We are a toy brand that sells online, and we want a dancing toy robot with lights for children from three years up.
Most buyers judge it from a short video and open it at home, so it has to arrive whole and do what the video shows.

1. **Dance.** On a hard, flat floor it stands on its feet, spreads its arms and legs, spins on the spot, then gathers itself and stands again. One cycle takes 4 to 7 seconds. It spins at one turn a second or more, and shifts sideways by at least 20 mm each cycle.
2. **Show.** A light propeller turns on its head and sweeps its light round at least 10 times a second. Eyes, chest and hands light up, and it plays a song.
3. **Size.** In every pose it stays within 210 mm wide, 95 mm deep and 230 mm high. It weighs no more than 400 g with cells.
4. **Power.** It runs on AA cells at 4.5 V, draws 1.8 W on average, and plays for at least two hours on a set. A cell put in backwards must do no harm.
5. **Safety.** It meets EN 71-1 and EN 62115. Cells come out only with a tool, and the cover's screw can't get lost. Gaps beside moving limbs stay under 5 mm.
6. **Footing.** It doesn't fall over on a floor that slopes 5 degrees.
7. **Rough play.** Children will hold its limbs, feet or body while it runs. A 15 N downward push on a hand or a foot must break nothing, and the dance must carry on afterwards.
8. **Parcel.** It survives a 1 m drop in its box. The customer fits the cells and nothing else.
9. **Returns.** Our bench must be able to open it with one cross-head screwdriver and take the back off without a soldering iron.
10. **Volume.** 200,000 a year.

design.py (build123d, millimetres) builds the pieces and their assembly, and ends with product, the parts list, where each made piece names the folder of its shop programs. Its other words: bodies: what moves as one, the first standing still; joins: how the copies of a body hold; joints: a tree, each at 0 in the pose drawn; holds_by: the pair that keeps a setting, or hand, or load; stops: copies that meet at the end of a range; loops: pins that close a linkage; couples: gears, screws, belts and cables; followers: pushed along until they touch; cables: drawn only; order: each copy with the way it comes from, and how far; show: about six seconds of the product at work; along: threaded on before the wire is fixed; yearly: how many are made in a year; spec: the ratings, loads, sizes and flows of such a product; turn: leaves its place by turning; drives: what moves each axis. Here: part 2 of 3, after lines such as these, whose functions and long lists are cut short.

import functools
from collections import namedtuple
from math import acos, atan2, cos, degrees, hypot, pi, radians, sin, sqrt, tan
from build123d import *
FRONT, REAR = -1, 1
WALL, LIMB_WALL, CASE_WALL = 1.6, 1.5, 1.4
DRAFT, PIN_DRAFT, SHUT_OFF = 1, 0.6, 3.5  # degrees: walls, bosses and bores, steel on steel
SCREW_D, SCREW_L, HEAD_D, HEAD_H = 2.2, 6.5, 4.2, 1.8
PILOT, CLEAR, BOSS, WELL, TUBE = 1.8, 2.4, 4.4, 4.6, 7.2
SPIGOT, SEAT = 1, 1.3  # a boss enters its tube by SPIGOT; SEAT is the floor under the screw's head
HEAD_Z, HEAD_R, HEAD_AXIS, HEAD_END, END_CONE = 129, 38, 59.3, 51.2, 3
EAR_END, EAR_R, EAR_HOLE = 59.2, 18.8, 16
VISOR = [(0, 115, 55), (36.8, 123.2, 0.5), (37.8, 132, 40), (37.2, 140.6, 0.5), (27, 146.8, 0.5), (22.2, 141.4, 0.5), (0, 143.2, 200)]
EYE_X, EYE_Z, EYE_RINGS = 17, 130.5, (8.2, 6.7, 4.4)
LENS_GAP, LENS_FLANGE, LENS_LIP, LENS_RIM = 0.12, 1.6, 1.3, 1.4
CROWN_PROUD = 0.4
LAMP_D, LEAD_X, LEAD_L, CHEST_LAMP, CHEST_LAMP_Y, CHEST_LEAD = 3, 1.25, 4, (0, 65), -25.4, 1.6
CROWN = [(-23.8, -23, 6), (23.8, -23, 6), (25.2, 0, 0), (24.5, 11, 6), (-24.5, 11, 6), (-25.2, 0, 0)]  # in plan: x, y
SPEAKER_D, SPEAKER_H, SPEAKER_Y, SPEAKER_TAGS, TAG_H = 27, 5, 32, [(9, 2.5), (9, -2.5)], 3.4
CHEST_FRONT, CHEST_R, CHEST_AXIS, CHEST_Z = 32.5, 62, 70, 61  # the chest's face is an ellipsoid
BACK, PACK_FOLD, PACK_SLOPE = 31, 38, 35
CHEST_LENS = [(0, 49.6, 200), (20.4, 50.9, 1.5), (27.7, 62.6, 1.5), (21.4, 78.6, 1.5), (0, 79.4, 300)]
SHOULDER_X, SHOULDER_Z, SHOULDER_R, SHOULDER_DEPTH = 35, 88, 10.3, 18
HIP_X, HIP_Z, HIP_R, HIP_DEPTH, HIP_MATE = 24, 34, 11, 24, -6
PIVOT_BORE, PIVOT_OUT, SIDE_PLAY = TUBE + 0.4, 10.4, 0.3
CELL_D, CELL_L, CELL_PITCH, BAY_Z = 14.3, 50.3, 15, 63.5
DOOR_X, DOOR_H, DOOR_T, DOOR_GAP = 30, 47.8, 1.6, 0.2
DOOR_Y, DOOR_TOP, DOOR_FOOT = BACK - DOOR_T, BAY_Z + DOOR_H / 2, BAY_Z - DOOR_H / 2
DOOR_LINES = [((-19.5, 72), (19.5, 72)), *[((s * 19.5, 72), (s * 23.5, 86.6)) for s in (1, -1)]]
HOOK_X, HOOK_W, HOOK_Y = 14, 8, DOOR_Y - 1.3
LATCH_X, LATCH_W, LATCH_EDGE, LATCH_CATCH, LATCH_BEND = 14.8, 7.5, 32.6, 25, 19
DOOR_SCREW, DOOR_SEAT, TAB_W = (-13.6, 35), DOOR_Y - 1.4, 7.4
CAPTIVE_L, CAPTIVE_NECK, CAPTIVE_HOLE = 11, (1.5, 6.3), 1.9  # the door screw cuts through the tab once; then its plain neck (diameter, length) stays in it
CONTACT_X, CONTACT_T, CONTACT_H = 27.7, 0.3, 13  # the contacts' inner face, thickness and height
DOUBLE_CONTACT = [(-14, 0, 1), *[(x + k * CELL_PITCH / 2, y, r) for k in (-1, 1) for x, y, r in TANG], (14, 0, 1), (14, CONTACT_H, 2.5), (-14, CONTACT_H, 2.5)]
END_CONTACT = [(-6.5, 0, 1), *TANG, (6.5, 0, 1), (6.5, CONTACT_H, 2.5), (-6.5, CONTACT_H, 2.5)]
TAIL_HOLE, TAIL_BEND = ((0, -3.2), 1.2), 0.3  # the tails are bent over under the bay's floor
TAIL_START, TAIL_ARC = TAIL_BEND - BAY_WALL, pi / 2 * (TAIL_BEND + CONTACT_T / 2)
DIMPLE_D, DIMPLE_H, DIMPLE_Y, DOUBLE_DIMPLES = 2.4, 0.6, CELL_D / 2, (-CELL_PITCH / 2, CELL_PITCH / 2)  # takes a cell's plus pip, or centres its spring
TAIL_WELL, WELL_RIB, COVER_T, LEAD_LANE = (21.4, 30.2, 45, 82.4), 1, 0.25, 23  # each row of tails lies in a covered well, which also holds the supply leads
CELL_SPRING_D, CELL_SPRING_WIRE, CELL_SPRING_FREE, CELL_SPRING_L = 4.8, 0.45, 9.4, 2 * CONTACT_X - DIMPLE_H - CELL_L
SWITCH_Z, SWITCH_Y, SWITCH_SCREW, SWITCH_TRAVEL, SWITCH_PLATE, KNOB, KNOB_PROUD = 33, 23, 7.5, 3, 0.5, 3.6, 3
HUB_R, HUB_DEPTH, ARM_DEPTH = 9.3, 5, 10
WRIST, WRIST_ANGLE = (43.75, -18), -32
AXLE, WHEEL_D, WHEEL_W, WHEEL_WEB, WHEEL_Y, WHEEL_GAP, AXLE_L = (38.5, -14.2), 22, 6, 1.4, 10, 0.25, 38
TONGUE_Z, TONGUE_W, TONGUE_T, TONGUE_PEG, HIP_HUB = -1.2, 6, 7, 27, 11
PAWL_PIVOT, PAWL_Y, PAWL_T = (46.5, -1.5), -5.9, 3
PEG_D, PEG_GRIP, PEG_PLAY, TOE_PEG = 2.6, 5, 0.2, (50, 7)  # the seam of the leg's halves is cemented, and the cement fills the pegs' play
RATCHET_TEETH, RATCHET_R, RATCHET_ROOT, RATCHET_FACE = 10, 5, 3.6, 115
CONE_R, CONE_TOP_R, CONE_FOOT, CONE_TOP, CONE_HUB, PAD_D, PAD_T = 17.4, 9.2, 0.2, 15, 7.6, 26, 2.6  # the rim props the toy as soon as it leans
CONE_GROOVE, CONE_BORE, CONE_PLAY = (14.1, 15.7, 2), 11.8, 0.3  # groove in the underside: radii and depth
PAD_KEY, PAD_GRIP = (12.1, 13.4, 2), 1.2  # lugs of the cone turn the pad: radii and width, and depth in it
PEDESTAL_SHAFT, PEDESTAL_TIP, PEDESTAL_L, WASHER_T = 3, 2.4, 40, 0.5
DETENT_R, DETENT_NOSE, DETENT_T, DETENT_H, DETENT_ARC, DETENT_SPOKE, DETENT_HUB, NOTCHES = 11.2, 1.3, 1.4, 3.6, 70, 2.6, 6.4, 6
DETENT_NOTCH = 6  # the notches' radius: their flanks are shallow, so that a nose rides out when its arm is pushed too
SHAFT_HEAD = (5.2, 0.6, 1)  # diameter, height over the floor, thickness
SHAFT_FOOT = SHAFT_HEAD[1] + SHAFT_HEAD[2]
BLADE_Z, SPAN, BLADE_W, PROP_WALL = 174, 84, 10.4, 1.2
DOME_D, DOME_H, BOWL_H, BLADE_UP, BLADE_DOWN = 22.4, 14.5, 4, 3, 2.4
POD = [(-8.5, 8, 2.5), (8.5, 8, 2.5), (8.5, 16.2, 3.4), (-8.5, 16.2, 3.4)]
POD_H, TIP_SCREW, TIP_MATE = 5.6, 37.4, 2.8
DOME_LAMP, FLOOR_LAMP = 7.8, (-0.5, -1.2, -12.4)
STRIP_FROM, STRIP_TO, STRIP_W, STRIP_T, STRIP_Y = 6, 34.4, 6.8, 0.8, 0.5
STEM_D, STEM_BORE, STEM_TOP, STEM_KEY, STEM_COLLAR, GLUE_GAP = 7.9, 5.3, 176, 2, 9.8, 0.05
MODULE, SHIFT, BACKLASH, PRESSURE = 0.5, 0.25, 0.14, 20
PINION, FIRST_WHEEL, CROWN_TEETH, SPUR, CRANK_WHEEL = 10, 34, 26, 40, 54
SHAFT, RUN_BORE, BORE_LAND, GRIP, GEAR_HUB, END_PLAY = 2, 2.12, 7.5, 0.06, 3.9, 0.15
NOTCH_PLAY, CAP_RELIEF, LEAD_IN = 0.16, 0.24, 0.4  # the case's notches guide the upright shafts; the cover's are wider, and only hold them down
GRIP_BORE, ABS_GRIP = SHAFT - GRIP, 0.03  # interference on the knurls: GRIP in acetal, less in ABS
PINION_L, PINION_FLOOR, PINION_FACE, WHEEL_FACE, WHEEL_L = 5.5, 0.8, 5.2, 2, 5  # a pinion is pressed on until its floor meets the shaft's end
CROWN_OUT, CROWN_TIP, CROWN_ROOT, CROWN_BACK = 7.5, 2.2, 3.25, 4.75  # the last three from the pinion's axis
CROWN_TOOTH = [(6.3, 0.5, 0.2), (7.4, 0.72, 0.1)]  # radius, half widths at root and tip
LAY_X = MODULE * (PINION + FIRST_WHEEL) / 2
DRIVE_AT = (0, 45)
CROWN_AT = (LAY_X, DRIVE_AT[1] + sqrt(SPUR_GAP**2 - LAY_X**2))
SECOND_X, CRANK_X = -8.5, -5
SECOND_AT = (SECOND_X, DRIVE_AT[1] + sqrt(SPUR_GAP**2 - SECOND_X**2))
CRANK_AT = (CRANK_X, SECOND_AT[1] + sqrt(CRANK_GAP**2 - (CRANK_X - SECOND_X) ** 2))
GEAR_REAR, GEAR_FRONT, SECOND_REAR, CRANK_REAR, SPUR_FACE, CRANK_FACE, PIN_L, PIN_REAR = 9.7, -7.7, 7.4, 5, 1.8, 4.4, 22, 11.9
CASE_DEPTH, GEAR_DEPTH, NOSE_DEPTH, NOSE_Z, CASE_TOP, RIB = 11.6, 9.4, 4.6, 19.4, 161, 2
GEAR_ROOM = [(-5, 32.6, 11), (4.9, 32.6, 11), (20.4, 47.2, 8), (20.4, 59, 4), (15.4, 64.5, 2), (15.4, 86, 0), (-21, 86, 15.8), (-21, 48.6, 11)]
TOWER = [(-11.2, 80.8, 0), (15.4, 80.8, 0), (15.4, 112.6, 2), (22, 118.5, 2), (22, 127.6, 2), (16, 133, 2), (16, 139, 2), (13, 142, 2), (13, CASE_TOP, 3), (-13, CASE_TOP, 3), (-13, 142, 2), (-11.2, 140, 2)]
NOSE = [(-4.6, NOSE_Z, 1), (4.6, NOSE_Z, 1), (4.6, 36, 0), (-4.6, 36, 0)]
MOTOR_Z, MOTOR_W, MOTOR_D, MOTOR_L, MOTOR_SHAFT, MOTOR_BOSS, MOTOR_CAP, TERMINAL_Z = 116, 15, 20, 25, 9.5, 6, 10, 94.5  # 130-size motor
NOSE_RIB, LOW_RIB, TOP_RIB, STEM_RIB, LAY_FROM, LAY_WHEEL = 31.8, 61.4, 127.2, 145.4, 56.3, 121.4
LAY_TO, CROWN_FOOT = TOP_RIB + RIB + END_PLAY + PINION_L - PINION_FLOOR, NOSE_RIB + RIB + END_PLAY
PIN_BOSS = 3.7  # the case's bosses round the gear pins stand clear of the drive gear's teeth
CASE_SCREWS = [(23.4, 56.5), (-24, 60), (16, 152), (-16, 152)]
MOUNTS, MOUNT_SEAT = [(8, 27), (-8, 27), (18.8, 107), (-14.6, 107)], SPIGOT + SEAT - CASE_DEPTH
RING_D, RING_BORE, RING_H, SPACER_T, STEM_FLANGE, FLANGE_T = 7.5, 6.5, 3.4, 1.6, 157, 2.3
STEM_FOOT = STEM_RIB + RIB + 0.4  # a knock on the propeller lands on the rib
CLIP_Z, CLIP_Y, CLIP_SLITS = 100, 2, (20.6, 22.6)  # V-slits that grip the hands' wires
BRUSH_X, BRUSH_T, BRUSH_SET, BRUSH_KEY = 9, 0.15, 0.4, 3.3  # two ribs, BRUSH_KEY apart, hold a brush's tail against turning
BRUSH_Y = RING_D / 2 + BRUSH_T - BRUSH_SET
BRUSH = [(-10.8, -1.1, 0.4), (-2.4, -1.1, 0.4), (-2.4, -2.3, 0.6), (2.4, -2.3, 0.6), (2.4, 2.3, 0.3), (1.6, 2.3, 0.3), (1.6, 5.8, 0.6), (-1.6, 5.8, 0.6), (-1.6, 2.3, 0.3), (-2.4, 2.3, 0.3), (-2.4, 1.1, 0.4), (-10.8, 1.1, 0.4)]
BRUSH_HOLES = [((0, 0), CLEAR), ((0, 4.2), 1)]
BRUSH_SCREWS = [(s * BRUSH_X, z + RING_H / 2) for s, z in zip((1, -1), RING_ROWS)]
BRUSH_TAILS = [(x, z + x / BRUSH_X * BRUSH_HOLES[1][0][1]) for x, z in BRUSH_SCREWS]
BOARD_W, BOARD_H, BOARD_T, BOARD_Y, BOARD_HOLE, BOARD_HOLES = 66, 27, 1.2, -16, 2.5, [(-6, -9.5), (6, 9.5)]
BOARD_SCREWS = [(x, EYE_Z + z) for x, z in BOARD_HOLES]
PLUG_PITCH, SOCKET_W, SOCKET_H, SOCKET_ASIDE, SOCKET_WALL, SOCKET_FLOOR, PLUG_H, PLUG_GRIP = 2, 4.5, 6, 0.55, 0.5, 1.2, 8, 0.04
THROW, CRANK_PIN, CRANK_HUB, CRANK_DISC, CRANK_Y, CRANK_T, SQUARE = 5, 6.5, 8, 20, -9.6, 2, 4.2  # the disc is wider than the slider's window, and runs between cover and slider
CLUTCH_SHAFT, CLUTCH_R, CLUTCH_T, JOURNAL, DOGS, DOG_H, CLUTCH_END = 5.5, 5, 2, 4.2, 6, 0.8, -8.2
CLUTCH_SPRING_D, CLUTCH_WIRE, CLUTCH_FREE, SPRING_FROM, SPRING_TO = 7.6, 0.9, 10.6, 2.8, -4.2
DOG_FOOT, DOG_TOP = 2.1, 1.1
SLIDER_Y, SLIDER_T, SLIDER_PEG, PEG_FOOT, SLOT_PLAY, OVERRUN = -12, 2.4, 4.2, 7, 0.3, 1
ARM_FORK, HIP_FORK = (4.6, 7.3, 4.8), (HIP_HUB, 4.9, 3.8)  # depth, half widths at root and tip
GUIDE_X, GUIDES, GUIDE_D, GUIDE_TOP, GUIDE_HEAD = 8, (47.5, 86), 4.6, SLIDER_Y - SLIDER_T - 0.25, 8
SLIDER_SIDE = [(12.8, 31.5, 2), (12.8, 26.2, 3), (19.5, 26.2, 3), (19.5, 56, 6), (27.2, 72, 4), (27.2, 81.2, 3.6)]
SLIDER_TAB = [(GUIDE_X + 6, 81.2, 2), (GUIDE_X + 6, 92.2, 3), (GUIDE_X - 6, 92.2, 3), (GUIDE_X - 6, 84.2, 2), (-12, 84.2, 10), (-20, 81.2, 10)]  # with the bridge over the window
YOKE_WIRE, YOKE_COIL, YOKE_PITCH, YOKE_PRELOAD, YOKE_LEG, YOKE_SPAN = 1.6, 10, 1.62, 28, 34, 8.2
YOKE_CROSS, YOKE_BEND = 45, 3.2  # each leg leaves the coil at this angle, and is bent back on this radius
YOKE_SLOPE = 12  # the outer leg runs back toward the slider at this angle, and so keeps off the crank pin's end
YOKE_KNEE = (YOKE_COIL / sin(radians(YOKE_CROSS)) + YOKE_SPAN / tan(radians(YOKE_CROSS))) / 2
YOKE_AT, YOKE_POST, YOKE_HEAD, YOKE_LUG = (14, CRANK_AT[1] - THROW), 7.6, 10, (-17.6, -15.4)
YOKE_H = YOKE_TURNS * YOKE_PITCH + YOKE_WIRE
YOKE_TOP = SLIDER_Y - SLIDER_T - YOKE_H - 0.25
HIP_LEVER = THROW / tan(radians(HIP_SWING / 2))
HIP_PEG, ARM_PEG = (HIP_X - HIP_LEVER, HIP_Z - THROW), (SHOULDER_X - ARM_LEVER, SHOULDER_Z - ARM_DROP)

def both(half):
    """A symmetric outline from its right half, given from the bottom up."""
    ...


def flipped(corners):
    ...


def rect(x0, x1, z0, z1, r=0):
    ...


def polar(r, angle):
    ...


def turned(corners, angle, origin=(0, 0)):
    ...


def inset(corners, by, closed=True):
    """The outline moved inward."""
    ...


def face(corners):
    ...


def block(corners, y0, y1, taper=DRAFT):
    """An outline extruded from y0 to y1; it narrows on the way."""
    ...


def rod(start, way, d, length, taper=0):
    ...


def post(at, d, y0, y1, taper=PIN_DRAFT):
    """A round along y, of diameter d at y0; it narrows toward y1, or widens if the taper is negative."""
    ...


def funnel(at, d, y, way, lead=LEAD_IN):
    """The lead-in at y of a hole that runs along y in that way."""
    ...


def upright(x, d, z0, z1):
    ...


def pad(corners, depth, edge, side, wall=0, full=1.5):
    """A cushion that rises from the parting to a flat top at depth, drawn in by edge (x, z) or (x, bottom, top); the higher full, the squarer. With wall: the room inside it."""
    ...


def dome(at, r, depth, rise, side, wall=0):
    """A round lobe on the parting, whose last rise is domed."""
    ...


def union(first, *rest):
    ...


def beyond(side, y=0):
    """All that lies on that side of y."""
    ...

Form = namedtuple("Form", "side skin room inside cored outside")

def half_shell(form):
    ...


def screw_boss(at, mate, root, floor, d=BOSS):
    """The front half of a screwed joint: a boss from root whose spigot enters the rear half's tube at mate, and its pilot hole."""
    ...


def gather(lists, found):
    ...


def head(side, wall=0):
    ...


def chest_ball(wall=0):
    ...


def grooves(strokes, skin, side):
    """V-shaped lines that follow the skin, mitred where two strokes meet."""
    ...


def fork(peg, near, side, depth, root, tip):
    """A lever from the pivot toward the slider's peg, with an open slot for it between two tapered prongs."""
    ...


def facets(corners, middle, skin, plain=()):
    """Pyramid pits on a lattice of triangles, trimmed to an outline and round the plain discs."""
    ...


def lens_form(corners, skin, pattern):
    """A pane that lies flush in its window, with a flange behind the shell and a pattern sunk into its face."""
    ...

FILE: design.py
@functools.cache
def visor_form():
    eyes = [(s * EYE_X, EYE_Z) for s in (1, -1)]
    rings = [[Vector(at) + Vector(polar(r, start + a)) for a in (0, 90, 180)] for at in eyes for r in EYE_RINGS for start in (0, 180)]
    pattern = grooves(rings, head(FRONT), FRONT) + facets(both(VISOR), EYE_Z, head(FRONT), [(*at, EYE_RINGS[0] + 0.9) for at in eyes])
    return lens_form(both(VISOR), lambda wall: head(FRONT, wall), pattern)


def make_visor():
    return half_shell(visor_form())


@functools.cache
def chest_lens_form():
    form = lens_form(both(CHEST_LENS), chest_ball, facets(both(CHEST_LENS), CHEST_LAMP[1], chest_ball()))
    socket = post(CHEST_LAMP, LAMP_D + 2.4, CHEST_LAMP_Y - 1, -CHEST_FRONT, -DRAFT)
    return form._replace(inside=[socket], cored=[post(CHEST_LAMP, LAMP_D + 0.06, CHEST_LAMP_Y, WALL - CHEST_FRONT, 0)])


def make_chest_lens():
    return half_shell(chest_lens_form())


@functools.cache
def crown_form():
    """Built lying, its top toward the front."""
    lying = lambda corners: block(turned(corners, 0, (0, HEAD_Z)), -20, -42, PIN_DRAFT)
    lips = [lying(rect(-26.6, 26.6, -13, 4)), lying(rect(-16, 16, -24.5, 12.5))]
    body = union((head(FRONT, -CROWN_PROUD) & lying(inset(CROWN, LENS_GAP))).solid(), (head(FRONT, WALL + 0.03) & union(*lips)).solid())
    room = union(head(FRONT, WALL + LENS_LIP), (head(FRONT, WALL - CROWN_PROUD) & lying(inset(CROWN, LENS_RIM))).solid())
    collar = post((0, HEAD_Z), STEM_D + 3.6, HEAD_Z - CASE_TOP, -HEAD_R, -DRAFT)
    return Form(FRONT, body, room, [collar], [post((0, HEAD_Z), STEM_D + 0.9, HEAD_Z - CASE_TOP + 0.2, -HEAD_R - 1, PIN_DRAFT)], [])


def make_crown_plate():
    return half_shell(crown_form())


def turned_part(*section):
    """A solid of revolution about z, from corners (radius, height, corner radius)."""
    return Solid.revolve(Plane.XZ * face(list(section)), 360, Axis.Z)


def ear_core():
    top = EAR_END - HEAD_END - WALL
    return turned_part((0, -4, 0), (14.4, -4, 0), (14.1, 1.5, 4), (12.4, top - 0.4, 1.5), (0, top, 0))


def make_ear_cap():
    """Built along z from the head's end face; the shells' rims lie in its groove."""
    top, neck, wall = EAR_END - HEAD_END, EAR_HOLE - 0.1, -WALL - 0.15
    with BuildPart() as ear:
        add(turned_part((0, wall - 1.2, 0), (EAR_HOLE + 1.2, wall - 1.2, 0), (EAR_HOLE + 1.2, wall - 0.07, 0), (neck, wall, 0), (neck, 0.05, 0), (EAR_R, 0.12, 0), (EAR_R - 0.1, 0.9, 0), (15.8, 2.5, 3), (13.8, top - 0.4, 2.4), (0, top, 0)))
        add(ear_core(), mode=Mode.SUBTRACT)
    return ear.part


def across(section, x0, x1):
    """A section (y, z) extruded along x."""
    return Solid.extrude(Plane.YZ.offset(x0) * face(section), (x1 - x0, 0, 0))


LATCH_ROOT = DOOR_FOOT - 0.4
LATCH_OUTER = [(BACK, LATCH_ROOT), (LATCH_BEND, LATCH_ROOT - 0.15), (LATCH_BEND, LATCH_EDGE + 2), (LATCH_CATCH - 0.75, LATCH_EDGE - 0.6), (LATCH_CATCH - 0.25, LATCH_EDGE - 0.6), (LATCH_CATCH - 0.25, LATCH_EDGE + 0.15), (BACK - 0.6, LATCH_EDGE + 0.3)]
LATCH_INNER = [(BACK - 0.6, LATCH_EDGE + 1.3), (LATCH_CATCH - 0.4, LATCH_EDGE + 1.45), (LATCH_BEND + 1.1, LATCH_EDGE + 2.8), (LATCH_BEND + 1.1, LATCH_ROOT - 1.25), (BACK, LATCH_ROOT - 1.1)]


def latch_wide(section):
    """A section (y, z) across the latch, which narrows toward its bend."""
    plan = rect(LATCH_X - LATCH_W / 2, LATCH_X + LATCH_W / 2, LATCH_EDGE - 4, LATCH_ROOT + 3)
    width = union(block(plan, DOOR_Y, LATCH_BEND - 1, SHUT_OFF), block(plan, DOOR_Y, BACK + 1, 0))
    return (across([(y, z, 0) for y, z in section], LATCH_X - LATCH_W, LATCH_X + LATCH_W) & width).solid()


def make_battery_door():
    x, z = DOOR_SCREW
    with BuildPart() as door:
        add(block(rect(-DOOR_X, DOOR_X, DOOR_FOOT, DOOR_TOP, 2), DOOR_Y, BACK))
        for k in (1, -1):
            add(block(rect(-25, 25, BAY_Z + k * CELL_PITCH / 2 - 0.6, BAY_Z + k * CELL_PITCH / 2 + 0.6), DOOR_Y, DOOR_Y - 4))
            add(block(rect(k * HOOK_X - HOOK_W / 2, k * HOOK_X + HOOK_W / 2, DOOR_TOP - 2.4, DOOR_TOP + 1.7), DOOR_Y, HOOK_Y))
        # Screw tab
        tab = [(x - TAB_W / 2, z - 3.7, 1.2), (x + TAB_W / 2, z - 3.7, 1.2), (x + TAB_W / 2, DOOR_FOOT - 0.4, 0), (x - TAB_W / 2, DOOR_FOOT - 0.4, 0)]
        add(block(tab, DOOR_Y, DOOR_SEAT, 0))
        add(block(tab[:2] + [(u, DOOR_FOOT + 1, 0) for u, _, _ in tab[2:]], DOOR_Y, BACK, 0))
        add([post(DOOR_SCREW, WELL, DOOR_Y, BACK + 1, 0), post(DOOR_SCREW, CAPTIVE_HOLE, DOOR_SEAT - 1, BACK, 0)], mode=Mode.SUBTRACT)
        # Spring latch
        add(latch_wide(LATCH_OUTER + LATCH_INNER))
        add(block(rect(LATCH_X - LATCH_W / 2, LATCH_X + LATCH_W / 2, LATCH_ROOT - 1, DOOR_FOOT + 1), DOOR_Y, BACK, 0))
        # Panel lines and label fields
        add(grooves(DOOR_LINES, beyond(FRONT, BACK), REAR), mode=Mode.SUBTRACT)
        add([block(field, BACK, BACK - 0.25, 45) for field in (rect(-13, 13, 56, 69, 0.6), rect(-15, 15, 43, 53, 1.5))], mode=Mode.SUBTRACT)
    return door.part


# ---------------------------------------------------------------- pedestal, wheels and propeller

def pad_keys(grow):
    inner, outer, width = PAD_KEY
    key = Solid.extrude(Pos(0, 0, PAD_T) * face(inset(rect(inner, outer, -width / 2, width / 2), -grow)), (0, 0, -PAD_GRIP - grow))
    return [key.rotate(Axis.Z, (k + 0.5) * 360 / NOTCHES) for k in range(NOTCHES)]


def make_pedestal_cone():
    neck, top, seat, hub_foot = CONE_HUB / 2, NOSE_Z - WASHER_T, PAD_D / 2, PAD_T + DETENT_H + CONE_PLAY
    inner, outer, depth = CONE_GROOVE
    with BuildPart() as cone:
        add(turned_part((0, hub_foot, 0), (3.2, hub_foot, 0), (3.35, CONE_TOP - WALL, 0.6), (CONE_TOP_R - 1, CONE_TOP - WALL, 2), (CONE_BORE - 0.05, 8, 2), (CONE_BORE + 0.05, PAD_T, 0), (seat, PAD_T, 0), (seat + 0.05, CONE_FOOT, 0),
                        (inner, CONE_FOOT, 0), (inner + 0.1, CONE_FOOT + depth, 0.4), (outer - 0.1, CONE_FOOT + depth, 0.6), (outer, CONE_FOOT, 0),
                        (CONE_R, CONE_FOOT, 0), (CONE_R - 0.1, 2.4, 2), (CONE_TOP_R, CONE_TOP, 3.2), (neck, CONE_TOP, 0.8), (neck - 0.1, top, 0), (0, top, 0)))
        add(pad_keys(-0.05))
        add([rod((*polar(DETENT_R + DETENT_NOSE + 0.08 - DETENT_NOTCH, k * 360 / NOTCHES), PAD_T - 1), (0, 0, 1), 2 * DETENT_NOTCH, hub_foot + 1 - PAD_T, PIN_DRAFT) for k in range(NOTCHES)], mode=Mode.SUBTRACT)
        add(bore(PEDESTAL_SHAFT + 0.12, hub_foot, top), mode=Mode.SUBTRACT)
    return cone.part


def make_pedestal_clutch():
    """A hub with two spokes; from each a spring arm runs round to its nose."""
    with BuildPart() as clutch:
        with BuildSketch():
            Circle(DETENT_R)
            Circle(DETENT_R - DETENT_T, mode=Mode.SUBTRACT)
            with PolarLocations(0, 2):
                Polygon((0, 0), (2 * DETENT_R, 0), polar(2 * DETENT_R, 180 - DETENT_ARC - 3), align=None, mode=Mode.SUBTRACT)
            Rectangle(2 * DETENT_R - DETENT_T, DETENT_SPOKE, rotation=2 - DETENT_ARC)
            Circle(DETENT_HUB / 2)
            with PolarLocations(DETENT_R, 2):
                Circle(DETENT_NOSE)
        extrude(amount=DETENT_H)
        add(bore(PEDESTAL_SHAFT - GRIP, 0, DETENT_H), mode=Mode.SUBTRACT)
    return clutch.part


def make_pedestal_pad():
    d, low, thick = SHAFT_HEAD
    with BuildPart() as sole:
        add(turned_part((PEDESTAL_SHAFT / 2, low + thick, 0), (d / 2 + 0.4, low + thick, 0), (d / 2 + 1.4, 0.4, 0), (PAD_D / 2 - 4, 0, 0), (PAD_D / 2, 0, 0.4), (PAD_D / 2, PAD_T, 0), (PEDESTAL_SHAFT / 2, PAD_T, 0)))
        add(pad_keys(0.05), mode=Mode.SUBTRACT)
    return sole.part


def make_wheel():
    """Dished on both sides; the inner hub has saw teeth for the pawl."""
    r, h, step = WHEEL_D / 2, WHEEL_W / 2, 360 / RATCHET_TEETH
    half = [(RUN_BORE / 2, -h, 0), (2.5, -h, 0), (2.6, -WHEEL_WEB / 2, 0.4), (r - 1.7, -WHEEL_WEB / 2, 0.4), (r - 1.6, -h, 0), (r - 0.05, -h, 0.5)]
    with BuildPart() as wheel:
        add(turned_part(*half, (r, 0, 0), *[(x, -z, c) for x, z, c in reversed(half)]))
        with BuildSketch():
            Polygon(*[polar(r, RATCHET_FACE + k * step + a) for k in range(RATCHET_TEETH) for r, a in ((RATCHET_ROOT, 0), (RATCHET_R, 0), (RATCHET_R, 4))], align=None)
            Circle(RUN_BORE / 2, mode=Mode.SUBTRACT)
        extrude(amount=-h)
    return wheel.part


def make_pawl():
    """Falls on the ratchet by its weight, its nose in the wheel's dish; built about its pivot."""
    tip = Vector(AXLE) + Vector(polar(RATCHET_ROOT + 0.3, RATCHET_FACE - 3)) - Vector(PAWL_PIVOT)
    reach, aim = tip.length, degrees(atan2(tip.Y, tip.X))
    nose = [(reach - 2.4, -2.2, 0), (reach - 0.5, -0.8, 0), (reach, 0, 0), (reach - 2.4, -0.1, 0)]
    with BuildPart() as pawl:
        with BuildSketch():
            Circle(PEG_D / 2 + 1.3)
            add(face(turned([(0, -2.2, 0), *nose, (0, 2, 0)], aim)))
            Circle(PEG_D / 2 + 0.1, mode=Mode.SUBTRACT)
        extrude(amount=PAWL_T)
        with BuildSketch():
            add(face(turned(nose, aim)))
        extrude(amount=WHEEL_Y + PAWL_Y + PAWL_T - WHEEL_WEB / 2 - 2 * WHEEL_GAP - 0.1)
    return pawl.part


def make_hip_link():
    """Hub, fork and tongue of a leg, the same on both sides."""
    with BuildPart() as link:
        add(post((0, 0), PIVOT_OUT, 0, HIP_HUB))
        add(fork((-HIP_LEVER, -THROW), HIP_LEVER, REAR, *HIP_FORK))
        add(block(rect(3, TONGUE_PEG + TONGUE_W / 2, TONGUE_Z - TONGUE_W / 2, TONGUE_Z + TONGUE_W / 2, 1.5), 0, TONGUE_T / 2, SHUT_OFF))
        add([post((0, 0), PIVOT_BORE, 0, HIP_HUB, -PIN_DRAFT), post((TONGUE_PEG, TONGUE_Z), PEG_D + 0.05, 0, TONGUE_T, -PIN_DRAFT)], mode=Mode.SUBTRACT)
        add(block(rect(PIVOT_OUT / 2 + 1, TONGUE_PEG - 3, TONGUE_Z - 1.2, TONGUE_Z + 1.2, 0.9), 0.8, TONGUE_T, -DRAFT), mode=Mode.SUBTRACT)
        mirror(about=Plane.XZ)
    return link.part


def propeller_bodies(side, wall=0):
    bar, hub, pods = (BLADE_UP, DOME_H, POD_H) if side == FRONT else (BLADE_DOWN, BOWL_H, BLADE_DOWN + 0.4)
    return [dome((0, 0), DOME_D / 2, hub, DOME_D / 2 if side == FRONT else 2.2, side, wall), pad(rect(-SPAN / 2, SPAN / 2, -BLADE_W / 2, BLADE_W / 2, 4.6), bar, (2.6, 2.6), side, wall, 1),
            pad(POD, pods, (2.8, 2.8), side, wall, 1), pad(turned(POD, 180), pods, (2.8, 2.8), side, wall, 1)]


@functools.cache
def propeller_form(side):
    """Built lying: the top is the front half, the base the rear one. Their seam is cemented, which makes each blade a closed beam."""
    skin, room, inside, cored, outside = propeller_bodies(side), propeller_bodies(side, PROP_WALL), [], [], []
    seat, centre = TIP_MATE + SPIGOT + SEAT, (0, 0)
    for at in ((TIP_SCREW, 0), (-TIP_SCREW, 0)):
        if side == FRONT:
            gather((inside, cored), screw_boss(at, TIP_MATE, -BLADE_UP, 1 - BLADE_UP))
        else:
            skin.append(post(at, TUBE, 0, seat + HEAD_H, 2))
            outside.append(post(at, WELL, seat, seat + HEAD_H + 0.2, -PIN_DRAFT))
            room.append(post(at, BOSS + 0.3, 0, TIP_MATE + SPIGOT))
            cored.append(post(at, CLEAR, 0, seat + 0.2, 0))
    if side == FRONT:  # socket of the dome's lamp
        inside.append(post(centre, LAMP_D + 2.2, -DOME_LAMP - 1, -DOME_H, -DRAFT))
        cored.append(post(centre, LAMP_D + 0.06, -DOME_LAMP, PROP_WALL - DOME_H + 0.1, 0))
    else:  # socket of the stem with two lugs, saddle of the floor lamp, seats of the strips
        top = BLADE_Z - STEM_TOP
        inside.append(post(centre, STEM_D + 2.2, top - 1.1, BOWL_H, -DRAFT))
        lugs = block(rect(-STEM_D, STEM_D, -STEM_KEY / 2 + 0.05, STEM_KEY / 2 - 0.05), top - 1, top + STEM_KEY, 0)
        outside += [post(centre, stem_d(STEM_TOP) + GLUE_GAP, top, BOWL_H + 1, -PIN_DRAFT).cut(lugs).solid(), post(centre, STEM_BORE, top - 1.3, BOWL_H, 0)]
        x, y, z = FLOOR_LAMP
        inside.append(block(rect(x - 3.2, x - 1.05, z - 2.3, z + 2.3), y, BLADE_DOWN, 0))
        cored.append(rod((x, y, z), (-1, 0, 0), LAMP_D + 0.06, 4))
        inside += [block(rect(s * u - 0.6, s * u + 0.6, -BLADE_W / 2 + 0.6, BLADE_W / 2 - 0.6), STRIP_Y, BLADE_DOWN, 0) for s in (1, -1) for u in (STRIP_FROM + 9, STRIP_TO - 2)]
    return Form(side, union(*skin), union(*room), inside, cored, outside)


def make_propeller_top():
    return half_shell(propeller_form(FRONT))


def make_propeller_base():
    return half_shell(propeller_form(REAR))


def stem_grooves():
    """Two ways for the wires, from under the slip rings into the bore."""
    foot = STEM_FOOT - STEM_FLANGE - 0.5
    ways = [Solid.extrude_taper(Pos(0, 0, foot) * face(rect(-0.75, 0.75, 1.9, out)), (0, 0, top - foot), PIN_DRAFT) for out, top in ((3.8, 0), (2.88, 2.4))]
    return [way.rotate(Axis.Z, a) for way in ways for a in (0, 180)]


def stem_d(z):
    return STEM_D - 2 * (z - STEM_FLANGE) * tan(radians(PIN_DRAFT))


def make_propeller_stem():
    """Built from the underside of its flange."""
    foot, top = STEM_FOOT - STEM_FLANGE, STEM_TOP - STEM_FLANGE
    hole, seat, tip = (SHAFT - ABS_GRIP) / 2, (RING_BORE - GLUE_GAP) / 2, stem_d(STEM_TOP) / 2
    with BuildPart() as stem:
        add(turned_part((hole + 0.15, foot, 0), (seat - 0.3, foot, 0), (seat - 0.08, foot + 0.2, 0), (seat, 0, 0), (STEM_COLLAR / 2, 0, 0), (STEM_COLLAR / 2 - 0.05, FLANGE_T, 0), (stem_d(STEM_FLANGE + FLANGE_T) / 2, FLANGE_T, 0), (tip, top - 0.2, 0), (tip - 0.2, top, 0),
                        (STEM_BORE / 2 + 0.16, top, 0), (STEM_BORE / 2, 2.2, 0), (0, 2.2, 0), (0, 0, 0), (hole, 0, 0), (hole, foot + 0.3, 0)))
        add(stem_grooves(), mode=Mode.SUBTRACT)
        with Locations((0, 0, top)):
            Box(2 * STEM_D, STEM_KEY, 2 * STEM_KEY + 0.2, mode=Mode.SUBTRACT)
    return stem.part


def tube(outer, bore, length):
    with BuildPart() as sleeve:
        with BuildSketch():
            Circle(outer / 2)
            Circle(bore / 2, mode=Mode.SUBTRACT)
        extrude(amount=length)
    return sleeve.part


def make_slip_ring():
    return tube(RING_D, RING_BORE, RING_H)


def strip_part(corners, holes, thickness):
    with BuildPart() as flat:
        with BuildSketch():
            add(face(corners))
            for at, d in holes:
                with Locations(at):
                    Circle(d / 2, mode=Mode.SUBTRACT)
        extrude(amount=thickness)
    return flat.part


def make_brush():
    return strip_part(BRUSH, BRUSH_HOLES, BRUSH_T)


def contact_blank(corners, holes, places):
    """The flat contact, with a dimple toward the cell at each of the places."""
    dimple = lambda x, z: rod((x, DIMPLE_Y, z), (0, 0, -1), DIMPLE_D + 2 * DIMPLE_H, DIMPLE_H, 45)
    with BuildPart() as blank:
        add(strip_part(corners, holes, CONTACT_T))
        add([dimple(x, 0) for x in places])
        add([dimple(x, CONTACT_T) for x in places], mode=Mode.SUBTRACT)
    return blank.part


def contact(corners, holes, places):
    """A cell contact as set: its tails are bent over after it is pushed through the bay's floor."""
    blank, hinge_line = contact_blank(corners, holes, places), Axis((0, TAIL_START, -TAIL_BEND), (1, 0, 0))
    tips = Pos(0, TAIL_ARC, 0) * (blank & beyond(FRONT, TAIL_START - TAIL_ARC))
    with BuildPart() as piece:
        add(blank & beyond(REAR, TAIL_START))
        revolve(piece.faces().group_by(Axis.Y)[0], hinge_line, 90)
        add([tip.rotate(hinge_line, 90) for tip in tips.solids()])
    return piece.part


def make_double_contact():
    return contact(DOUBLE_CONTACT, [], DOUBLE_DIMPLES)


def make_end_contact():
    return contact(END_CONTACT, [TAIL_HOLE], [0])


def contact_cover():
    x0, x1, z0, z1 = TAIL_WELL
    return rect((x0 - x1) / 2, (x1 - x0) / 2, (z0 - z1) / 2, (z1 - z0) / 2, 0.6)


def make_contact_cover():
    return strip_part(contact_cover(), [], COVER_T)


def make_cell_spring():
    return tube(CELL_SPRING_D, CELL_SPRING_D - 2 * CELL_SPRING_WIRE, CELL_SPRING_L)


def make_main_board():
    return strip_part(rect(-BOARD_W / 2, BOARD_W / 2, -BOARD_H / 2, BOARD_H / 2), [(at, BOARD_HOLE) for at in BOARD_HOLES], BOARD_T)


def make_lamp_strip():
    return strip_part(rect(STRIP_FROM, STRIP_TO, -STRIP_W / 2, STRIP_W / 2), [], STRIP_T)


# ---------------------------------------------------------------- gears and shafts

@functools.cache
def gear_face(teeth):
    """Involute teeth, one of them on the x axis. Pinions are shifted out and wheels in."""
    shift = SHIFT if teeth == PINION else -SHIFT
    pitch = MODULE * teeth / 2
    base, root, tip = pitch * cos(radians(PRESSURE)), pitch + MODULE * (shift - 1.25), pitch + MODULE * (shift + (0.85 if teeth == PINION else 1))
    involute = lambda r: degrees(tan(acos(min(base / r, 1))) - acos(min(base / r, 1)))
    half = lambda r: degrees((MODULE * (pi / 2 + 2 * shift * tan(radians(PRESSURE))) - BACKLASH / 2) / (2 * pitch)) + involute(pitch) - involute(r)
    foot, edges = max(base, root), []
    flank = (foot, 0.55 * foot + 0.45 * tip, tip)
    for k in range(teeth):
        at = lambda r, way, n=k: polar(r, n * 360 / teeth + way * half(r))
        edges += [Edge.make_three_point_arc(*(at(r, way) for r in flank)) for way in (-1, 1)]
        edges += [Edge.make_line(at(tip, -1), at(tip, 1)), Edge.make_line(at(root, 1), at(root, -1, k + 1))]
        if foot > root:
            edges += [Edge.make_line(at(root, way), at(foot, way)) for way in (-1, 1)]
    flat = Face(Wire(edges))
    return flat if flat.normal_at().Z > 0 else -flat


def toothed(teeth, z0, z1, taper=0):
    flat, way = Pos(0, 0, z0) * gear_face(teeth), (0, 0, z1 - z0)
    return Solid.extrude_taper(flat, way, taper) if taper else Solid.extrude(flat, way)


def hub(d, z0, z1):
    return rod((0, 0, z0), (0, 0, z1 - z0), d, abs(z1 - z0), PIN_DRAFT)


def bore(d, z0, z1):
    """A hole with a lead-in at z0; beyond its straight land it has draft."""
    way, depth = 1 if z1 > z0 else -1, abs(z1 - z0)
    section = [(0, 0), (d / 2 + 0.3, 0), (d / 2, 0.3), (d / 2, min(depth, BORE_LAND))]
    if depth > BORE_LAND:
        section.append((d / 2 + (depth - BORE_LAND) * tan(radians(PIN_DRAFT)), depth))
    return turned_part(*[(r, z0 + way * z, 0) for r, z in section + [(0, depth)]][::way])


def make_pinion():
    with BuildPart() as pinion:
        add(toothed(PINION, 0, PINION_L))
        add(bore(GRIP_BORE, 0, PINION_L - PINION_FLOOR), mode=Mode.SUBTRACT)
    return pinion.part


def make_spur_wheel():
    with BuildPart() as wheel:
        add([toothed(FIRST_WHEEL, 0, WHEEL_FACE), hub(5, WHEEL_FACE, WHEEL_L)])
        add(bore(GRIP_BORE, 0, WHEEL_L), mode=Mode.SUBTRACT)
    return wheel.part


def double_gear(length):
    with BuildPart() as gear:
        add([toothed(SPUR, 0, SPUR_FACE), toothed(PINION, SPUR_FACE, SPUR_FACE + PINION_FACE, PIN_DRAFT), hub(GEAR_HUB - 0.05, SPUR_FACE + PINION_FACE, length)])
        add(bore(RUN_BORE, 0, length), mode=Mode.SUBTRACT)
    return gear.part


def make_drive_gear():
    return double_gear(GEAR_REAR - GEAR_FRONT)


def make_second_gear():
    return double_gear(SECOND_REAR - GEAR_FRONT)


def crown_disc():
    """A face gear whose pinion's axis lies in z = 0; its teeth point up, one of them along x."""
    sections = [Plane.YZ.offset(r) * face([(-root, -CROWN_ROOT - 0.1, 0), (root, -CROWN_ROOT - 0.1, 0), (tip, -CROWN_TIP, 0), (-tip, -CROWN_TIP, 0)]) for r, root, tip in CROWN_TOOTH]
    tooth = Solid.make_loft([s.outer_wire() for s in sections], True)
    return union(upright(0, 2 * CROWN_OUT, -CROWN_BACK, -CROWN_ROOT), *[tooth.rotate(Axis.Z, k * 360 / CROWN_TEETH) for k in range(CROWN_TEETH)])


def make_crown_gear():
    with BuildPart() as gear:
        add([crown_disc(), toothed(PINION, -GEAR_REAR, -CROWN_BACK), hub(GEAR_HUB + 0.1, -CROWN_ROOT, -GEAR_FRONT)])
        add(bore(RUN_BORE, -GEAR_REAR, -GEAR_FRONT), mode=Mode.SUBTRACT)
    return gear.part


def make_pedestal_crown():
    foot = CROWN_FOOT - DRIVE_AT[1]
    with BuildPart() as gear:
        add([crown_disc(), hub(5.6, -CROWN_BACK, foot)])
        add(bore(PEDESTAL_TIP - GRIP, foot, 0), mode=Mode.SUBTRACT)
    return gear.part

def dogs(grow=0):
    """Ramped teeth of the slip clutch, standing on z = 0."""
    foot, top = DOG_FOOT / 2 + grow, DOG_TOP / 2 + grow
    ramp = face([(-foot, 0, 0), (foot, 0, 0), (top, DOG_H + grow, 0), (-top, DOG_H + grow, 0)])
    dog = Solid.extrude(Plane.YZ.offset(CLUTCH_SHAFT / 2 - 0.4) * ramp, (CLUTCH_R - CLUTCH_SHAFT / 2 + 0.2 + 4 * grow, 0, 0))
    return [dog.rotate(Axis.Z, k * 360 / DOGS) for k in range(DOGS)]


def make_crank_wheel():
    web, rim = CRANK_REAR - SPRING_FROM, MODULE * CRANK_WHEEL / 2 - 2.2
    with BuildPart() as wheel:
        add(toothed(CRANK_WHEEL, 0, CRANK_FACE))
        add([upright(0, 2 * rim, web, CRANK_FACE), upright(0, CLUTCH_SHAFT + 0.15, 0, web), *dogs(0.03)], mode=Mode.SUBTRACT)
    return wheel.part


def make_clutch_shaft():
    """Built from the face of its clutch disc toward the crank."""
    end, neck, tail = CRANK_REAR - CLUTCH_END, CRANK_REAR - SPRING_TO - 0.4, CRANK_REAR - CASE_DEPTH + 0.2
    with BuildPart() as shaft:
        add([upright(0, 2 * CLUTCH_R, -CLUTCH_T, 0), hub(JOURNAL, -CLUTCH_T, tail), hub(CLUTCH_SHAFT, 0, neck), *dogs()])
        add(Solid.extrude_taper(Pos(0, 0, neck) * face(rect(-SQUARE / 2, SQUARE / 2, -SQUARE / 2, SQUARE / 2, 0.8)), (0, 0, end - neck), PIN_DRAFT))
        add([hub(PILOT, end, 1.5), hub(PILOT, tail, 0)], mode=Mode.SUBTRACT)
    return shaft.part


def make_clutch_spring():
    return tube(CLUTCH_SPRING_D, CLUTCH_SPRING_D - 2 * CLUTCH_WIRE, SPRING_FROM - SPRING_TO)


def make_crank():
    """Built from the back of its disc, the pin toward -y; the pin is cored, and relieved for the screw's head."""
    foot, floor, socket, top = CRANK_Y - SPRING_TO, CRANK_Y - CLUTCH_END, SQUARE / 2 + 0.04, CRANK_Y - YOKE_TOP + 0.2
    with BuildPart() as crank:
        add([upright(0, CRANK_DISC, 0, CRANK_T), hub(CRANK_HUB, 0, foot), rod((0, -THROW, CRANK_T), (0, 0, 1), CRANK_PIN, top - CRANK_T, PIN_DRAFT)])
        add([Solid.extrude(Pos(0, 0, foot) * face(rect(-socket, socket, -socket, socket, 0.6)), (0, 0, floor - foot)), upright(0, CLEAR, floor, 0)], mode=Mode.SUBTRACT)
        add([rod((0, 0, 0), (0, 0, 1), WELL - 0.1, top, -PIN_DRAFT), rod((0, -THROW - 0.2, top), (0, 0, -1), 2.8, top - CRANK_T - 1, PIN_DRAFT)], mode=Mode.SUBTRACT)
    return crank.part


def make_slider():
    """A plate with a window for the crank pin, two guide slots, four pegs, and the spring's post and lug; drawn at the bottom of its stroke."""
    front, pin_z = SLIDER_Y - SLIDER_T, YOKE_AT[1]
    guide, sweep, jaw = (GUIDE_D + SLOT_PLAY) / 2, THROW + CRANK_PIN / 2 + 0.5, (YOKE_SPAN - YOKE_WIRE) / 2
    slots = [rect(GUIDE_X - guide, GUIDE_X + guide, z - 2 * THROW - guide - OVERRUN, z + guide + OVERRUN, guide - 0.1) for z in GUIDES]
    slots += [rect(CRANK_X - sweep, CRANK_X + sweep, pin_z - THROW - sweep, pin_z + THROW + sweep, sweep - 0.1)]
    with BuildPart() as slider:
        add(block(SLIDER_SIDE + SLIDER_TAB + flipped(SLIDER_SIDE), SLIDER_Y, front))
        add([block(slot, SLIDER_Y, front, 0) for slot in slots], mode=Mode.SUBTRACT)
        add([post(YOKE_AT, YOKE_POST, front, YOKE_TOP), block(rect(*YOKE_LUG, pin_z - jaw, pin_z + jaw, 0.5), front, YOKE_TOP - 1, PIN_DRAFT)])
        add(post(YOKE_AT, PILOT, YOKE_TOP, front), mode=Mode.SUBTRACT)
        step = -HUB_DEPTH - 2 * SIDE_PLAY
        for s in (1, -1):
            hip, arm = (s * HIP_PEG[0], HIP_PEG[1]), (s * ARM_PEG[0], ARM_PEG[1])
            add([post(hip, SLIDER_PEG, SLIDER_Y, SLIDER_Y + 4.6), post(arm, PEG_FOOT, SLIDER_Y, step), post(arm, SLIDER_PEG, step, 0)])
            add([post(hip, PILOT, front, SLIDER_Y - 0.5), post(arm, PEG_FOOT / 2, front, step - 2.4), post(arm, PILOT, step - 2.6, step + 2)], mode=Mode.SUBTRACT)
    return slider.part


def make_slider_spring():
    """The coil, drawn as a plain ring on z = 0, and its two crossed legs; the one that lifts the toy lies next to the slider."""
    leg = [(-YOKE_LEG, YOKE_SPAN / 2, YOKE_LEG - YOKE_KNEE), (-YOKE_KNEE, YOKE_SPAN / 2, 0), (*polar(YOKE_COIL / 2, 270 - YOKE_CROSS), 0)]
    with BuildPart() as spring:
        add(tube(YOKE_COIL + YOKE_WIRE + 0.02, YOKE_COIL - YOKE_WIRE - 0.02, YOKE_H + 0.02).moved(Pos(0, 0, -0.01)))
        for s, z, slope in ((1, YOKE_WIRE / 2, 0), (-1, YOKE_H - YOKE_WIRE / 2, YOKE_SLOPE)):
            with BuildLine() as path:
                FilletPolyline([(x, s * y, z - run * tan(radians(slope))) for x, y, run in leg], radius=YOKE_BEND)
            with BuildSketch(path.wire() ^ 0):
                Circle(YOKE_WIRE / 2)
            sweep()
    return spring.part


def shaft_section(d, length, lead=0.3):
    return [(0, 0), (d / 2 - lead, 0), (d / 2, lead), (d / 2, length - lead), (d / 2 - lead, length), (0, length)]


LAYSHAFT = shaft_section(SHAFT, LAY_TO - LAY_FROM)
PROPELLER_SHAFT = shaft_section(SHAFT, STEM_FLANGE - TOP_RIB)
HEADED_SHAFT = [(0, -SHAFT_HEAD[2]), (SHAFT_HEAD[0] / 2 - 0.4, -SHAFT_HEAD[2]), (SHAFT_HEAD[0] / 2, 0.4 - SHAFT_HEAD[2]), (SHAFT_HEAD[0] / 2, 0), (PEDESTAL_SHAFT / 2, 0),
                (PEDESTAL_SHAFT / 2, CROWN_FOOT - SHAFT_FOOT - 0.03), (PEDESTAL_TIP / 2, CROWN_FOOT - SHAFT_FOOT + 0.27), *shaft_section(PEDESTAL_TIP, PEDESTAL_L)[3:]]  # the crown stops on the step


def lathed(section):
    with BuildPart() as piece:
        with BuildSketch(Plane.XZ):
            Polygon(*section, align=None)
        revolve(axis=Axis.Z)
    return piece.part


def make_layshaft():
    return lathed(LAYSHAFT)


def make_propeller_shaft():
    return lathed(PROPELLER_SHAFT)


def make_pedestal_shaft():
    return lathed(HEADED_SHAFT)


# ---------------------------------------------------------------- gearbox

def gearbox_bodies(side, wall=0):
    depths = (GEAR_DEPTH if side == FRONT else CASE_DEPTH, CASE_DEPTH, NOSE_DEPTH)
    return [block(inset(corners, wall), 0, side * (depth - wall)) for corners, depth in zip((GEAR_ROOM, TOWER, NOSE), depths)]


def lug(at, width, back, depth):
    """An ear on the gearbox's side that reaches back to its wall."""
    r = width / 2
    return block(turned([(-back, -r, 0), (r, -r, r - 0.2), (r, r, r - 0.2), (-back, r, 0)], 0 if at[0] > 0 else 180, at), 0, depth)


@functools.cache
def gearbox_form(side):
    skin, room, cored, outside = gearbox_bodies(side), gearbox_bodies(side, CASE_WALL), [], []
    rib = lambda x0, x1, z, t=CASE_WALL: block(rect(x0, x1, z, z + t), 0, side * CASE_DEPTH, -PIN_DRAFT)
    motor_foot, relief = MOTOR_Z - MOTOR_L, CAP_RELIEF * (side == FRONT)
    notch = lambda x, d, z0, z1: rod((x, relief / 2, z0), (0, 0, 1), d + NOTCH_PLAY + relief, z1 - z0)
    # Ribs for the upright shafts and the motor, with their notches
    inside = [rib(-5, 5, NOSE_Z + 0.5, RIB), rib(-5, 5, NOSE_RIB, RIB), rib(LAY_X - 2.4, 21, LOW_RIB, RIB), rib(-12, 23, TOP_RIB, RIB), rib(-14, 4.4, STEM_RIB, RIB)]
    inside += [rib(-12, 16, motor_foot - CASE_WALL - END_PLAY), rib(-12, 21, MOTOR_Z + END_PLAY), rib(-12, -MOTOR_W / 2 - END_PLAY, 103), rib(MOTOR_W / 2 + END_PLAY, 16, 103)]
    cored += [notch(0, PEDESTAL_SHAFT, NOSE_Z - 0.2, NOSE_RIB + RIB + 0.5), notch(LAY_X, SHAFT, LOW_RIB - 0.5, TOP_RIB + RIB + 0.5), upright(LAY_X, SHAFT + 1, 80, MOTOR_Z + 2.5)]
    cored += [notch(0, SHAFT, TOP_RIB - 0.5, STEM_RIB + RIB + 0.5), upright(0, MOTOR_CAP + 0.1, motor_foot - 2.5, motor_foot), upright(0, MOTOR_BOSS + 0.1, MOTOR_Z, MOTOR_Z + 2.5)]
    cored.append(turned_part((0, CASE_TOP - 2, 0), (STEM_D / 2 + 0.3, CASE_TOP - 2, 0), (STEM_D / 2 + 0.3, CASE_TOP + 0.1, 0), (0, CASE_TOP + 3, 0)))
    room.append(block(rect(-12, -9, TERMINAL_Z - 1.6, TERMINAL_Z + 1.6), 0, side * 3.8, SHUT_OFF))
    # The gear pins are pressed into the case, and find the cover's bores by their lead-ins
    for at, rear in ((CROWN_AT, GEAR_REAR), (DRIVE_AT, GEAR_REAR), (SECOND_AT, SECOND_REAR)):
        boss, seat, end, fit, lead = (PIN_BOSS, rear + END_PLAY, PIN_REAR, -ABS_GRIP, 0.2) if side == REAR else (GEAR_HUB + 0.4, GEAR_FRONT - END_PLAY, PIN_REAR - PIN_L - 0.4, 0.1, LEAD_IN)
        skin.append(post(at, 5.2, side * 8.5, end + side * 0.9, DRAFT))
        inside.append(post(at, boss, seat, side * CASE_DEPTH, -PIN_DRAFT))
        cored += [post(at, SHAFT + fit, seat - side * 0.1, end, 0), funnel(at, SHAFT + fit, seat, side, lead)]
    if side == REAR:
        skin += [lug(at, 5, 4.8, SCREW_L - 0.3) for at in CASE_SCREWS]
        inside += [post(at, BOSS, -SPIGOT, 1, 0) for at in CASE_SCREWS] + [post(CRANK_AT, JOURNAL + 2.8, CRANK_REAR + CLUTCH_T + END_PLAY, CASE_DEPTH, -PIN_DRAFT)]
        cored += [post(at, PILOT, -SPIGOT - 0.2, SCREW_L - 1.4) for at in CASE_SCREWS]
        cored += [post(CRANK_AT, JOURNAL + 0.28, CRANK_REAR + CLUTCH_T, CASE_DEPTH + 0.2), funnel(CRANK_AT, JOURNAL + 0.28, CRANK_REAR + CLUTCH_T + END_PLAY, REAR, 0.3)]
        for s, wall in ((1, TOWER[1][0]), (-1, -TOWER[0][0])):
            skin.append(block(rect(*sorted((s * (wall - 1), s * (CLIP_SLITS[1] + 1.8))), CLIP_Z - 1, CLIP_Z + 1), 0, 2 * CLIP_Y))
            outside += [block(rect(s * x - 0.13, s * x + 0.13, CLIP_Z - 1.2, CLIP_Z + 1.2), CLIP_Y - 1, 2 * CLIP_Y + 0.2, -5) for x in CLIP_SLITS]
        for x, z in BRUSH_SCREWS:
            s = x / BRUSH_X
            inside.append(block(rect(*sorted((x - s * 2.6, x * 1.4)), *sorted((z - s * BOSS / 2, z + s * 2.7))), BRUSH_Y, CASE_DEPTH, -PIN_DRAFT))
            for near, far in ((-BRUSH_KEY / 2, -BRUSH_KEY / 2 - 1.1), (BRUSH_KEY / 2, BRUSH_KEY)):
                inside.append(block(rect(*sorted((x + s * near, x + s * far)), *sorted((z + s * 2.5, z + s * 5.8))), BRUSH_Y - 0.8, CASE_DEPTH, -PIN_DRAFT))
            cored.append(post((x, z), PILOT, BRUSH_Y - 0.2, CASE_DEPTH - 1))
    else:
        skin += [lug(at, TUBE, 4.8, -SPIGOT - SEAT) for at in CASE_SCREWS] + [lug(at, TUBE + 0.4, 4.2, -CASE_DEPTH) for at in MOUNTS]
        for at in CASE_SCREWS:
            cored += [post(at, BOSS + 0.2, 0.1, -SPIGOT, 0), funnel(at, BOSS + 0.2, 0, FRONT, 0.3), post(at, CLEAR, 0, -SPIGOT - SEAT - 0.2, 0)]
        for at in MOUNTS:
            cored += [post(at, WELL, MOUNT_SEAT, 0.2, -PIN_DRAFT), post(at, CLEAR, MOUNT_SEAT + 0.2, SPIGOT - CASE_DEPTH - 0.2, 0)]
            outside.append(post(at, BOSS + 0.15, SPIGOT - CASE_DEPTH, -CASE_DEPTH - 1, 0))
        inside.append(post(CRANK_AT, CRANK_HUB + 2.8, -6, -GEAR_DEPTH, -DRAFT))
        cored.append(post(CRANK_AT, CRANK_HUB + 0.32, -5.8, -GEAR_DEPTH - 0.2, 0))
        for at in ((GUIDE_X, z) for z in GUIDES):  # the slider runs on these steps and posts
            skin += [post(at, GUIDE_D + 2.4, -8.5, SLIDER_Y + 0.1, 0), post(at, GUIDE_D, SLIDER_Y + 0.3, GUIDE_TOP)]
            outside.append(post(at, PILOT, GUIDE_TOP - 0.2, CASE_WALL - GEAR_DEPTH + 0.6))
        for at in BOARD_SCREWS:
            skin.append(post(at, BOSS + 0.3, -CASE_DEPTH + 0.5, BOARD_Y))
            outside.append(post(at, PILOT, BOARD_Y - 0.2, -CASE_DEPTH + CASE_WALL + 0.2))
        outside += [post(at, 2.4, -CASE_DEPTH + CASE_WALL + 0.2, -CASE_DEPTH - 1, 0) for at in BRUSH_TAILS]
    return Form(side, union(*skin), union(*room), inside, cored, outside)


def make_gearbox_case():
    return half_shell(gearbox_form(REAR))


def make_gearbox_cover():
    return half_shell(gearbox_form(FRONT))


# ---------------------------------------------------------------- bought parts

def screw(head_d=HEAD_D, flange=0, length=SCREW_L, neck=None):
    """A tapping screw with a cross recess; with flange, a washer head; with neck, a captive one."""
    shank = [(SCREW_D / 2, -neck[1]), (neck[0] / 2, -neck[1]), (neck[0] / 2, 0)] if neck else [(SCREW_D / 2, 0)]
    crest = [(head_d / 2, 0), (head_d / 2, flange), (HEAD_D / 2, flange)] if flange else [(head_d / 2, 0)]
    with BuildPart() as piece:
        add(lathed([(0, -length), (0.2, -length), (SCREW_D / 2, 1.76 - length), *shank, *crest, (HEAD_D / 2, 1.05), (1.4, HEAD_H), (0, HEAD_H)]))
        with Locations((0, 0, HEAD_H)):
            Box(2.2, 0.5, 1.8, mode=Mode.SUBTRACT)
            Box(0.5, 2.2, 1.8, mode=Mode.SUBTRACT)
    return piece.part


def make_screw():
    return screw()


def make_guide_screw():
    return screw(GUIDE_HEAD, 0.5)


def make_spring_screw():
    return screw(YOKE_HEAD, 0.5)


def make_door_screw():
    return screw(length=CAPTIVE_L, neck=CAPTIVE_NECK)


def make_gear_pin():
    return lathed(shaft_section(SHAFT, PIN_L, 0.2))


def make_axle():
    return lathed(shaft_section(SHAFT, AXLE_L, 0.2))


def make_thrust_washer():
    return tube(7, 3.2, WASHER_T)


def make_ring_spacer():
    """A nylon washer M6."""
    return tube(12, 6.4, SPACER_T)


def plug_body(ways):
    """What enters the socket, with the key on one side."""
    length, key = PLUG_PITCH * (ways + 1) - 0.1, SOCKET_ASIDE - SOCKET_W / 2
    shroud = rect(-length / 2, length / 2, key, key + SOCKET_W)
    return shroud, [inset(shroud, SOCKET_WALL), rect(-0.5, 0.5, key, 0)]


def socket(ways):
    """A top-entry header of JST's PH series, its pins along x; it stands on z = 0."""
    shroud, pocket = plug_body(ways)
    with BuildPart() as header:
        extrude(face(shroud), SOCKET_H)
        extrude([Pos(0, 0, SOCKET_FLOOR) * face(corners) for corners in pocket], SOCKET_H, mode=Mode.SUBTRACT)
    return header.part


def plug(ways):
    """The housing on a lead, as it sits in its socket, which holds it by friction."""
    shroud, nose = plug_body(ways)
    with BuildPart() as housing:
        extrude([Pos(0, 0, SOCKET_FLOOR) * face(inset(corners, -PLUG_GRIP / 2)) for corners in nose], SOCKET_H - SOCKET_FLOOR)
        extrude(Pos(0, 0, SOCKET_H) * face(shroud), PLUG_H - SOCKET_H)
    return housing.part


def make_lamp_socket():
    return socket(2)


def make_lamp_plug():
    return plug(2)


def make_back_socket():
    return socket(4)


def make_back_plug():
    return plug(4)


def make_cell():
    r = CELL_D / 2
    return lathed([(0, 0), (r - 0.4, 0), (r, 0.5), (r, CELL_L - 1.7), (r - 0.4, CELL_L - 1.2), (2.55, CELL_L - 1.2), (2.55, CELL_L), (0, CELL_L)])


def make_lamp(lead=LEAD_L):
    """A 3 mm LED, its flange on z = 0."""
    with BuildPart() as lamp:
        add(turned_part((0, 0, 0), (1.9, 0, 0), (1.9, 1, 0), (LAMP_D / 2, 1, 0), (LAMP_D / 2, 5.16, 1.3), (0, 5.16, 0)))
        with Locations((LEAD_X, 0, -lead / 2), (-LEAD_X, 0, -lead / 2)):
            Box(0.5, 0.5, lead)
    return lamp.part


def make_chest_lamp():
    """Its leads are cut short, clear of the crank pin."""
    return make_lamp(CHEST_LEAD)


def make_motor():
    """The can of a 130-size motor, its front face on z = 0."""
    with BuildPart() as can:
        with BuildSketch():
            Circle(MOTOR_D / 2)
            Rectangle(MOTOR_W, MOTOR_D + 1, mode=Mode.INTERSECT)
        extrude(amount=-MOTOR_L)
        add([upright(0, MOTOR_CAP, -MOTOR_L - 2, -MOTOR_L), upright(0, MOTOR_BOSS, 0, 1.6)])
        with Locations(*[(-MOTOR_W / 2 - 0.7, y, TERMINAL_Z - MOTOR_Z) for y in (2, -2)]):
            Box(1.6, 1.5, 0.4)
        add(upright(0, SHAFT + 0.06, -MOTOR_L, 2), mode=Mode.SUBTRACT)
    return can.part


def make_motor_shaft():
    return lathed([(r, z - MOTOR_L + 0.1) for r, z in shaft_section(SHAFT, MOTOR_L + MOTOR_SHAFT - 0.1, 0.2)])


def make_speaker():
    """Its rim on z = 0, the magnet above."""
    r = SPEAKER_D / 2
    with BuildPart() as speaker:
        add(lathed([(0, 0.8), (r - 1.2, 0.3), (r - 1.2, 0), (r, 0), (r, 2.2), (r - 2, 2.6), (6.5, 3), (6.5, SPEAKER_H), (0, SPEAKER_H)]))
        with Locations(*[(x, y, TAG_H - 0.5) for x, y in SPEAKER_TAGS]):
            Box(2, 2, 1)
    return speaker.part


def make_switch():
    """A slide switch, the face of its plate on z = 0."""
    with BuildPart() as switch:
        with BuildSketch():
            RectangleRounded(2 * SWITCH_SCREW + 4.4, 5.6, 1)
            with Locations((SWITCH_SCREW, 0), (-SWITCH_SCREW, 0)):
                Circle(CLEAR / 2, mode=Mode.SUBTRACT)
        extrude(amount=-SWITCH_PLATE)
        Box(10.2, 5.6, 5.5, align=(Align.CENTER, Align.CENTER, Align.MAX))
        with GridLocations(3, 0, 3, 1):
            Box(0.5, 1.6, 8, align=(Align.CENTER, Align.CENTER, Align.MAX))
        Box(KNOB + SWITCH_TRAVEL, KNOB + 0.1, 6, mode=Mode.SUBTRACT)
    return switch.part


def make_switch_knob():
    with BuildPart() as knob:
        with Locations((0, 0, -2.95)):
            Box(KNOB, KNOB, BACK + KNOB_PROUD - SWITCH_Y + 2.95, align=(Align.CENTER, Align.CENTER, Align.MIN))
        chamfer(knob.edges().group_by(Axis.Z)[-1], 0.4)
    return knob.part


# ---------------------------------------------------------------- places

def facing(at, y, angle=0, side=FRONT):
    """A piece whose z axis points to the front (or the rear), turned by angle."""
    return Plane((at[0], y, at[1]), x_dir=(1, 0, 0), z_dir=(0, side, 0)).location * Rot(0, 0, angle)


def meshed(angle, teeth, at, mate_teeth, mate_at):
    """The angle at which a gear's mate stands when the gear stands at angle."""
    line = degrees(atan2(mate_at[1] - at[1], mate_at[0] - at[0]))
    return line + 180 + 180 / mate_teeth - teeth / mate_teeth * (angle - line)


SECOND_TURN = meshed(0, CRANK_WHEEL, CRANK_AT, PINION, SECOND_AT)
DRIVE_TURN = meshed(SECOND_TURN, SPUR, SECOND_AT, PINION, DRIVE_AT)
CROWN_TURN = meshed(DRIVE_TURN, SPUR, DRIVE_AT, PINION, CROWN_AT)
LAY_TURN = 90 + 180 / PINION + CROWN_TEETH / PINION * (CROWN_TURN - 90)
PEDESTAL_TURN = 90 + 180 / CROWN_TEETH - PINION / CROWN_TEETH * (DRIVE_TURN - 270)
MOTOR_TURN = meshed(0, FIRST_WHEEL, (LAY_X, 0), PINION, (0, 0))
PROPELLER_TURN = meshed(0, PINION, (LAY_X, 0), FIRST_WHEEL, (0, 0))

SIDES = (1, -1)  # the robot's left, then its right
SHOULDERS = [Pos(s * SHOULDER_X, 0, SHOULDER_Z) for s in SIDES]
HIPS = [Pos(s * HIP_X, 0, HIP_Z) for s in SIDES]
HALF_TURNS = [Rot(0, 0, 0), Rot(0, 0, 180)]
WRISTS = [place * turn * Pos(WRIST[0], 0, WRIST[1]) * Rot(0, -WRIST_ANGLE, 0) for place, turn in zip(SHOULDERS, HALF_TURNS)]
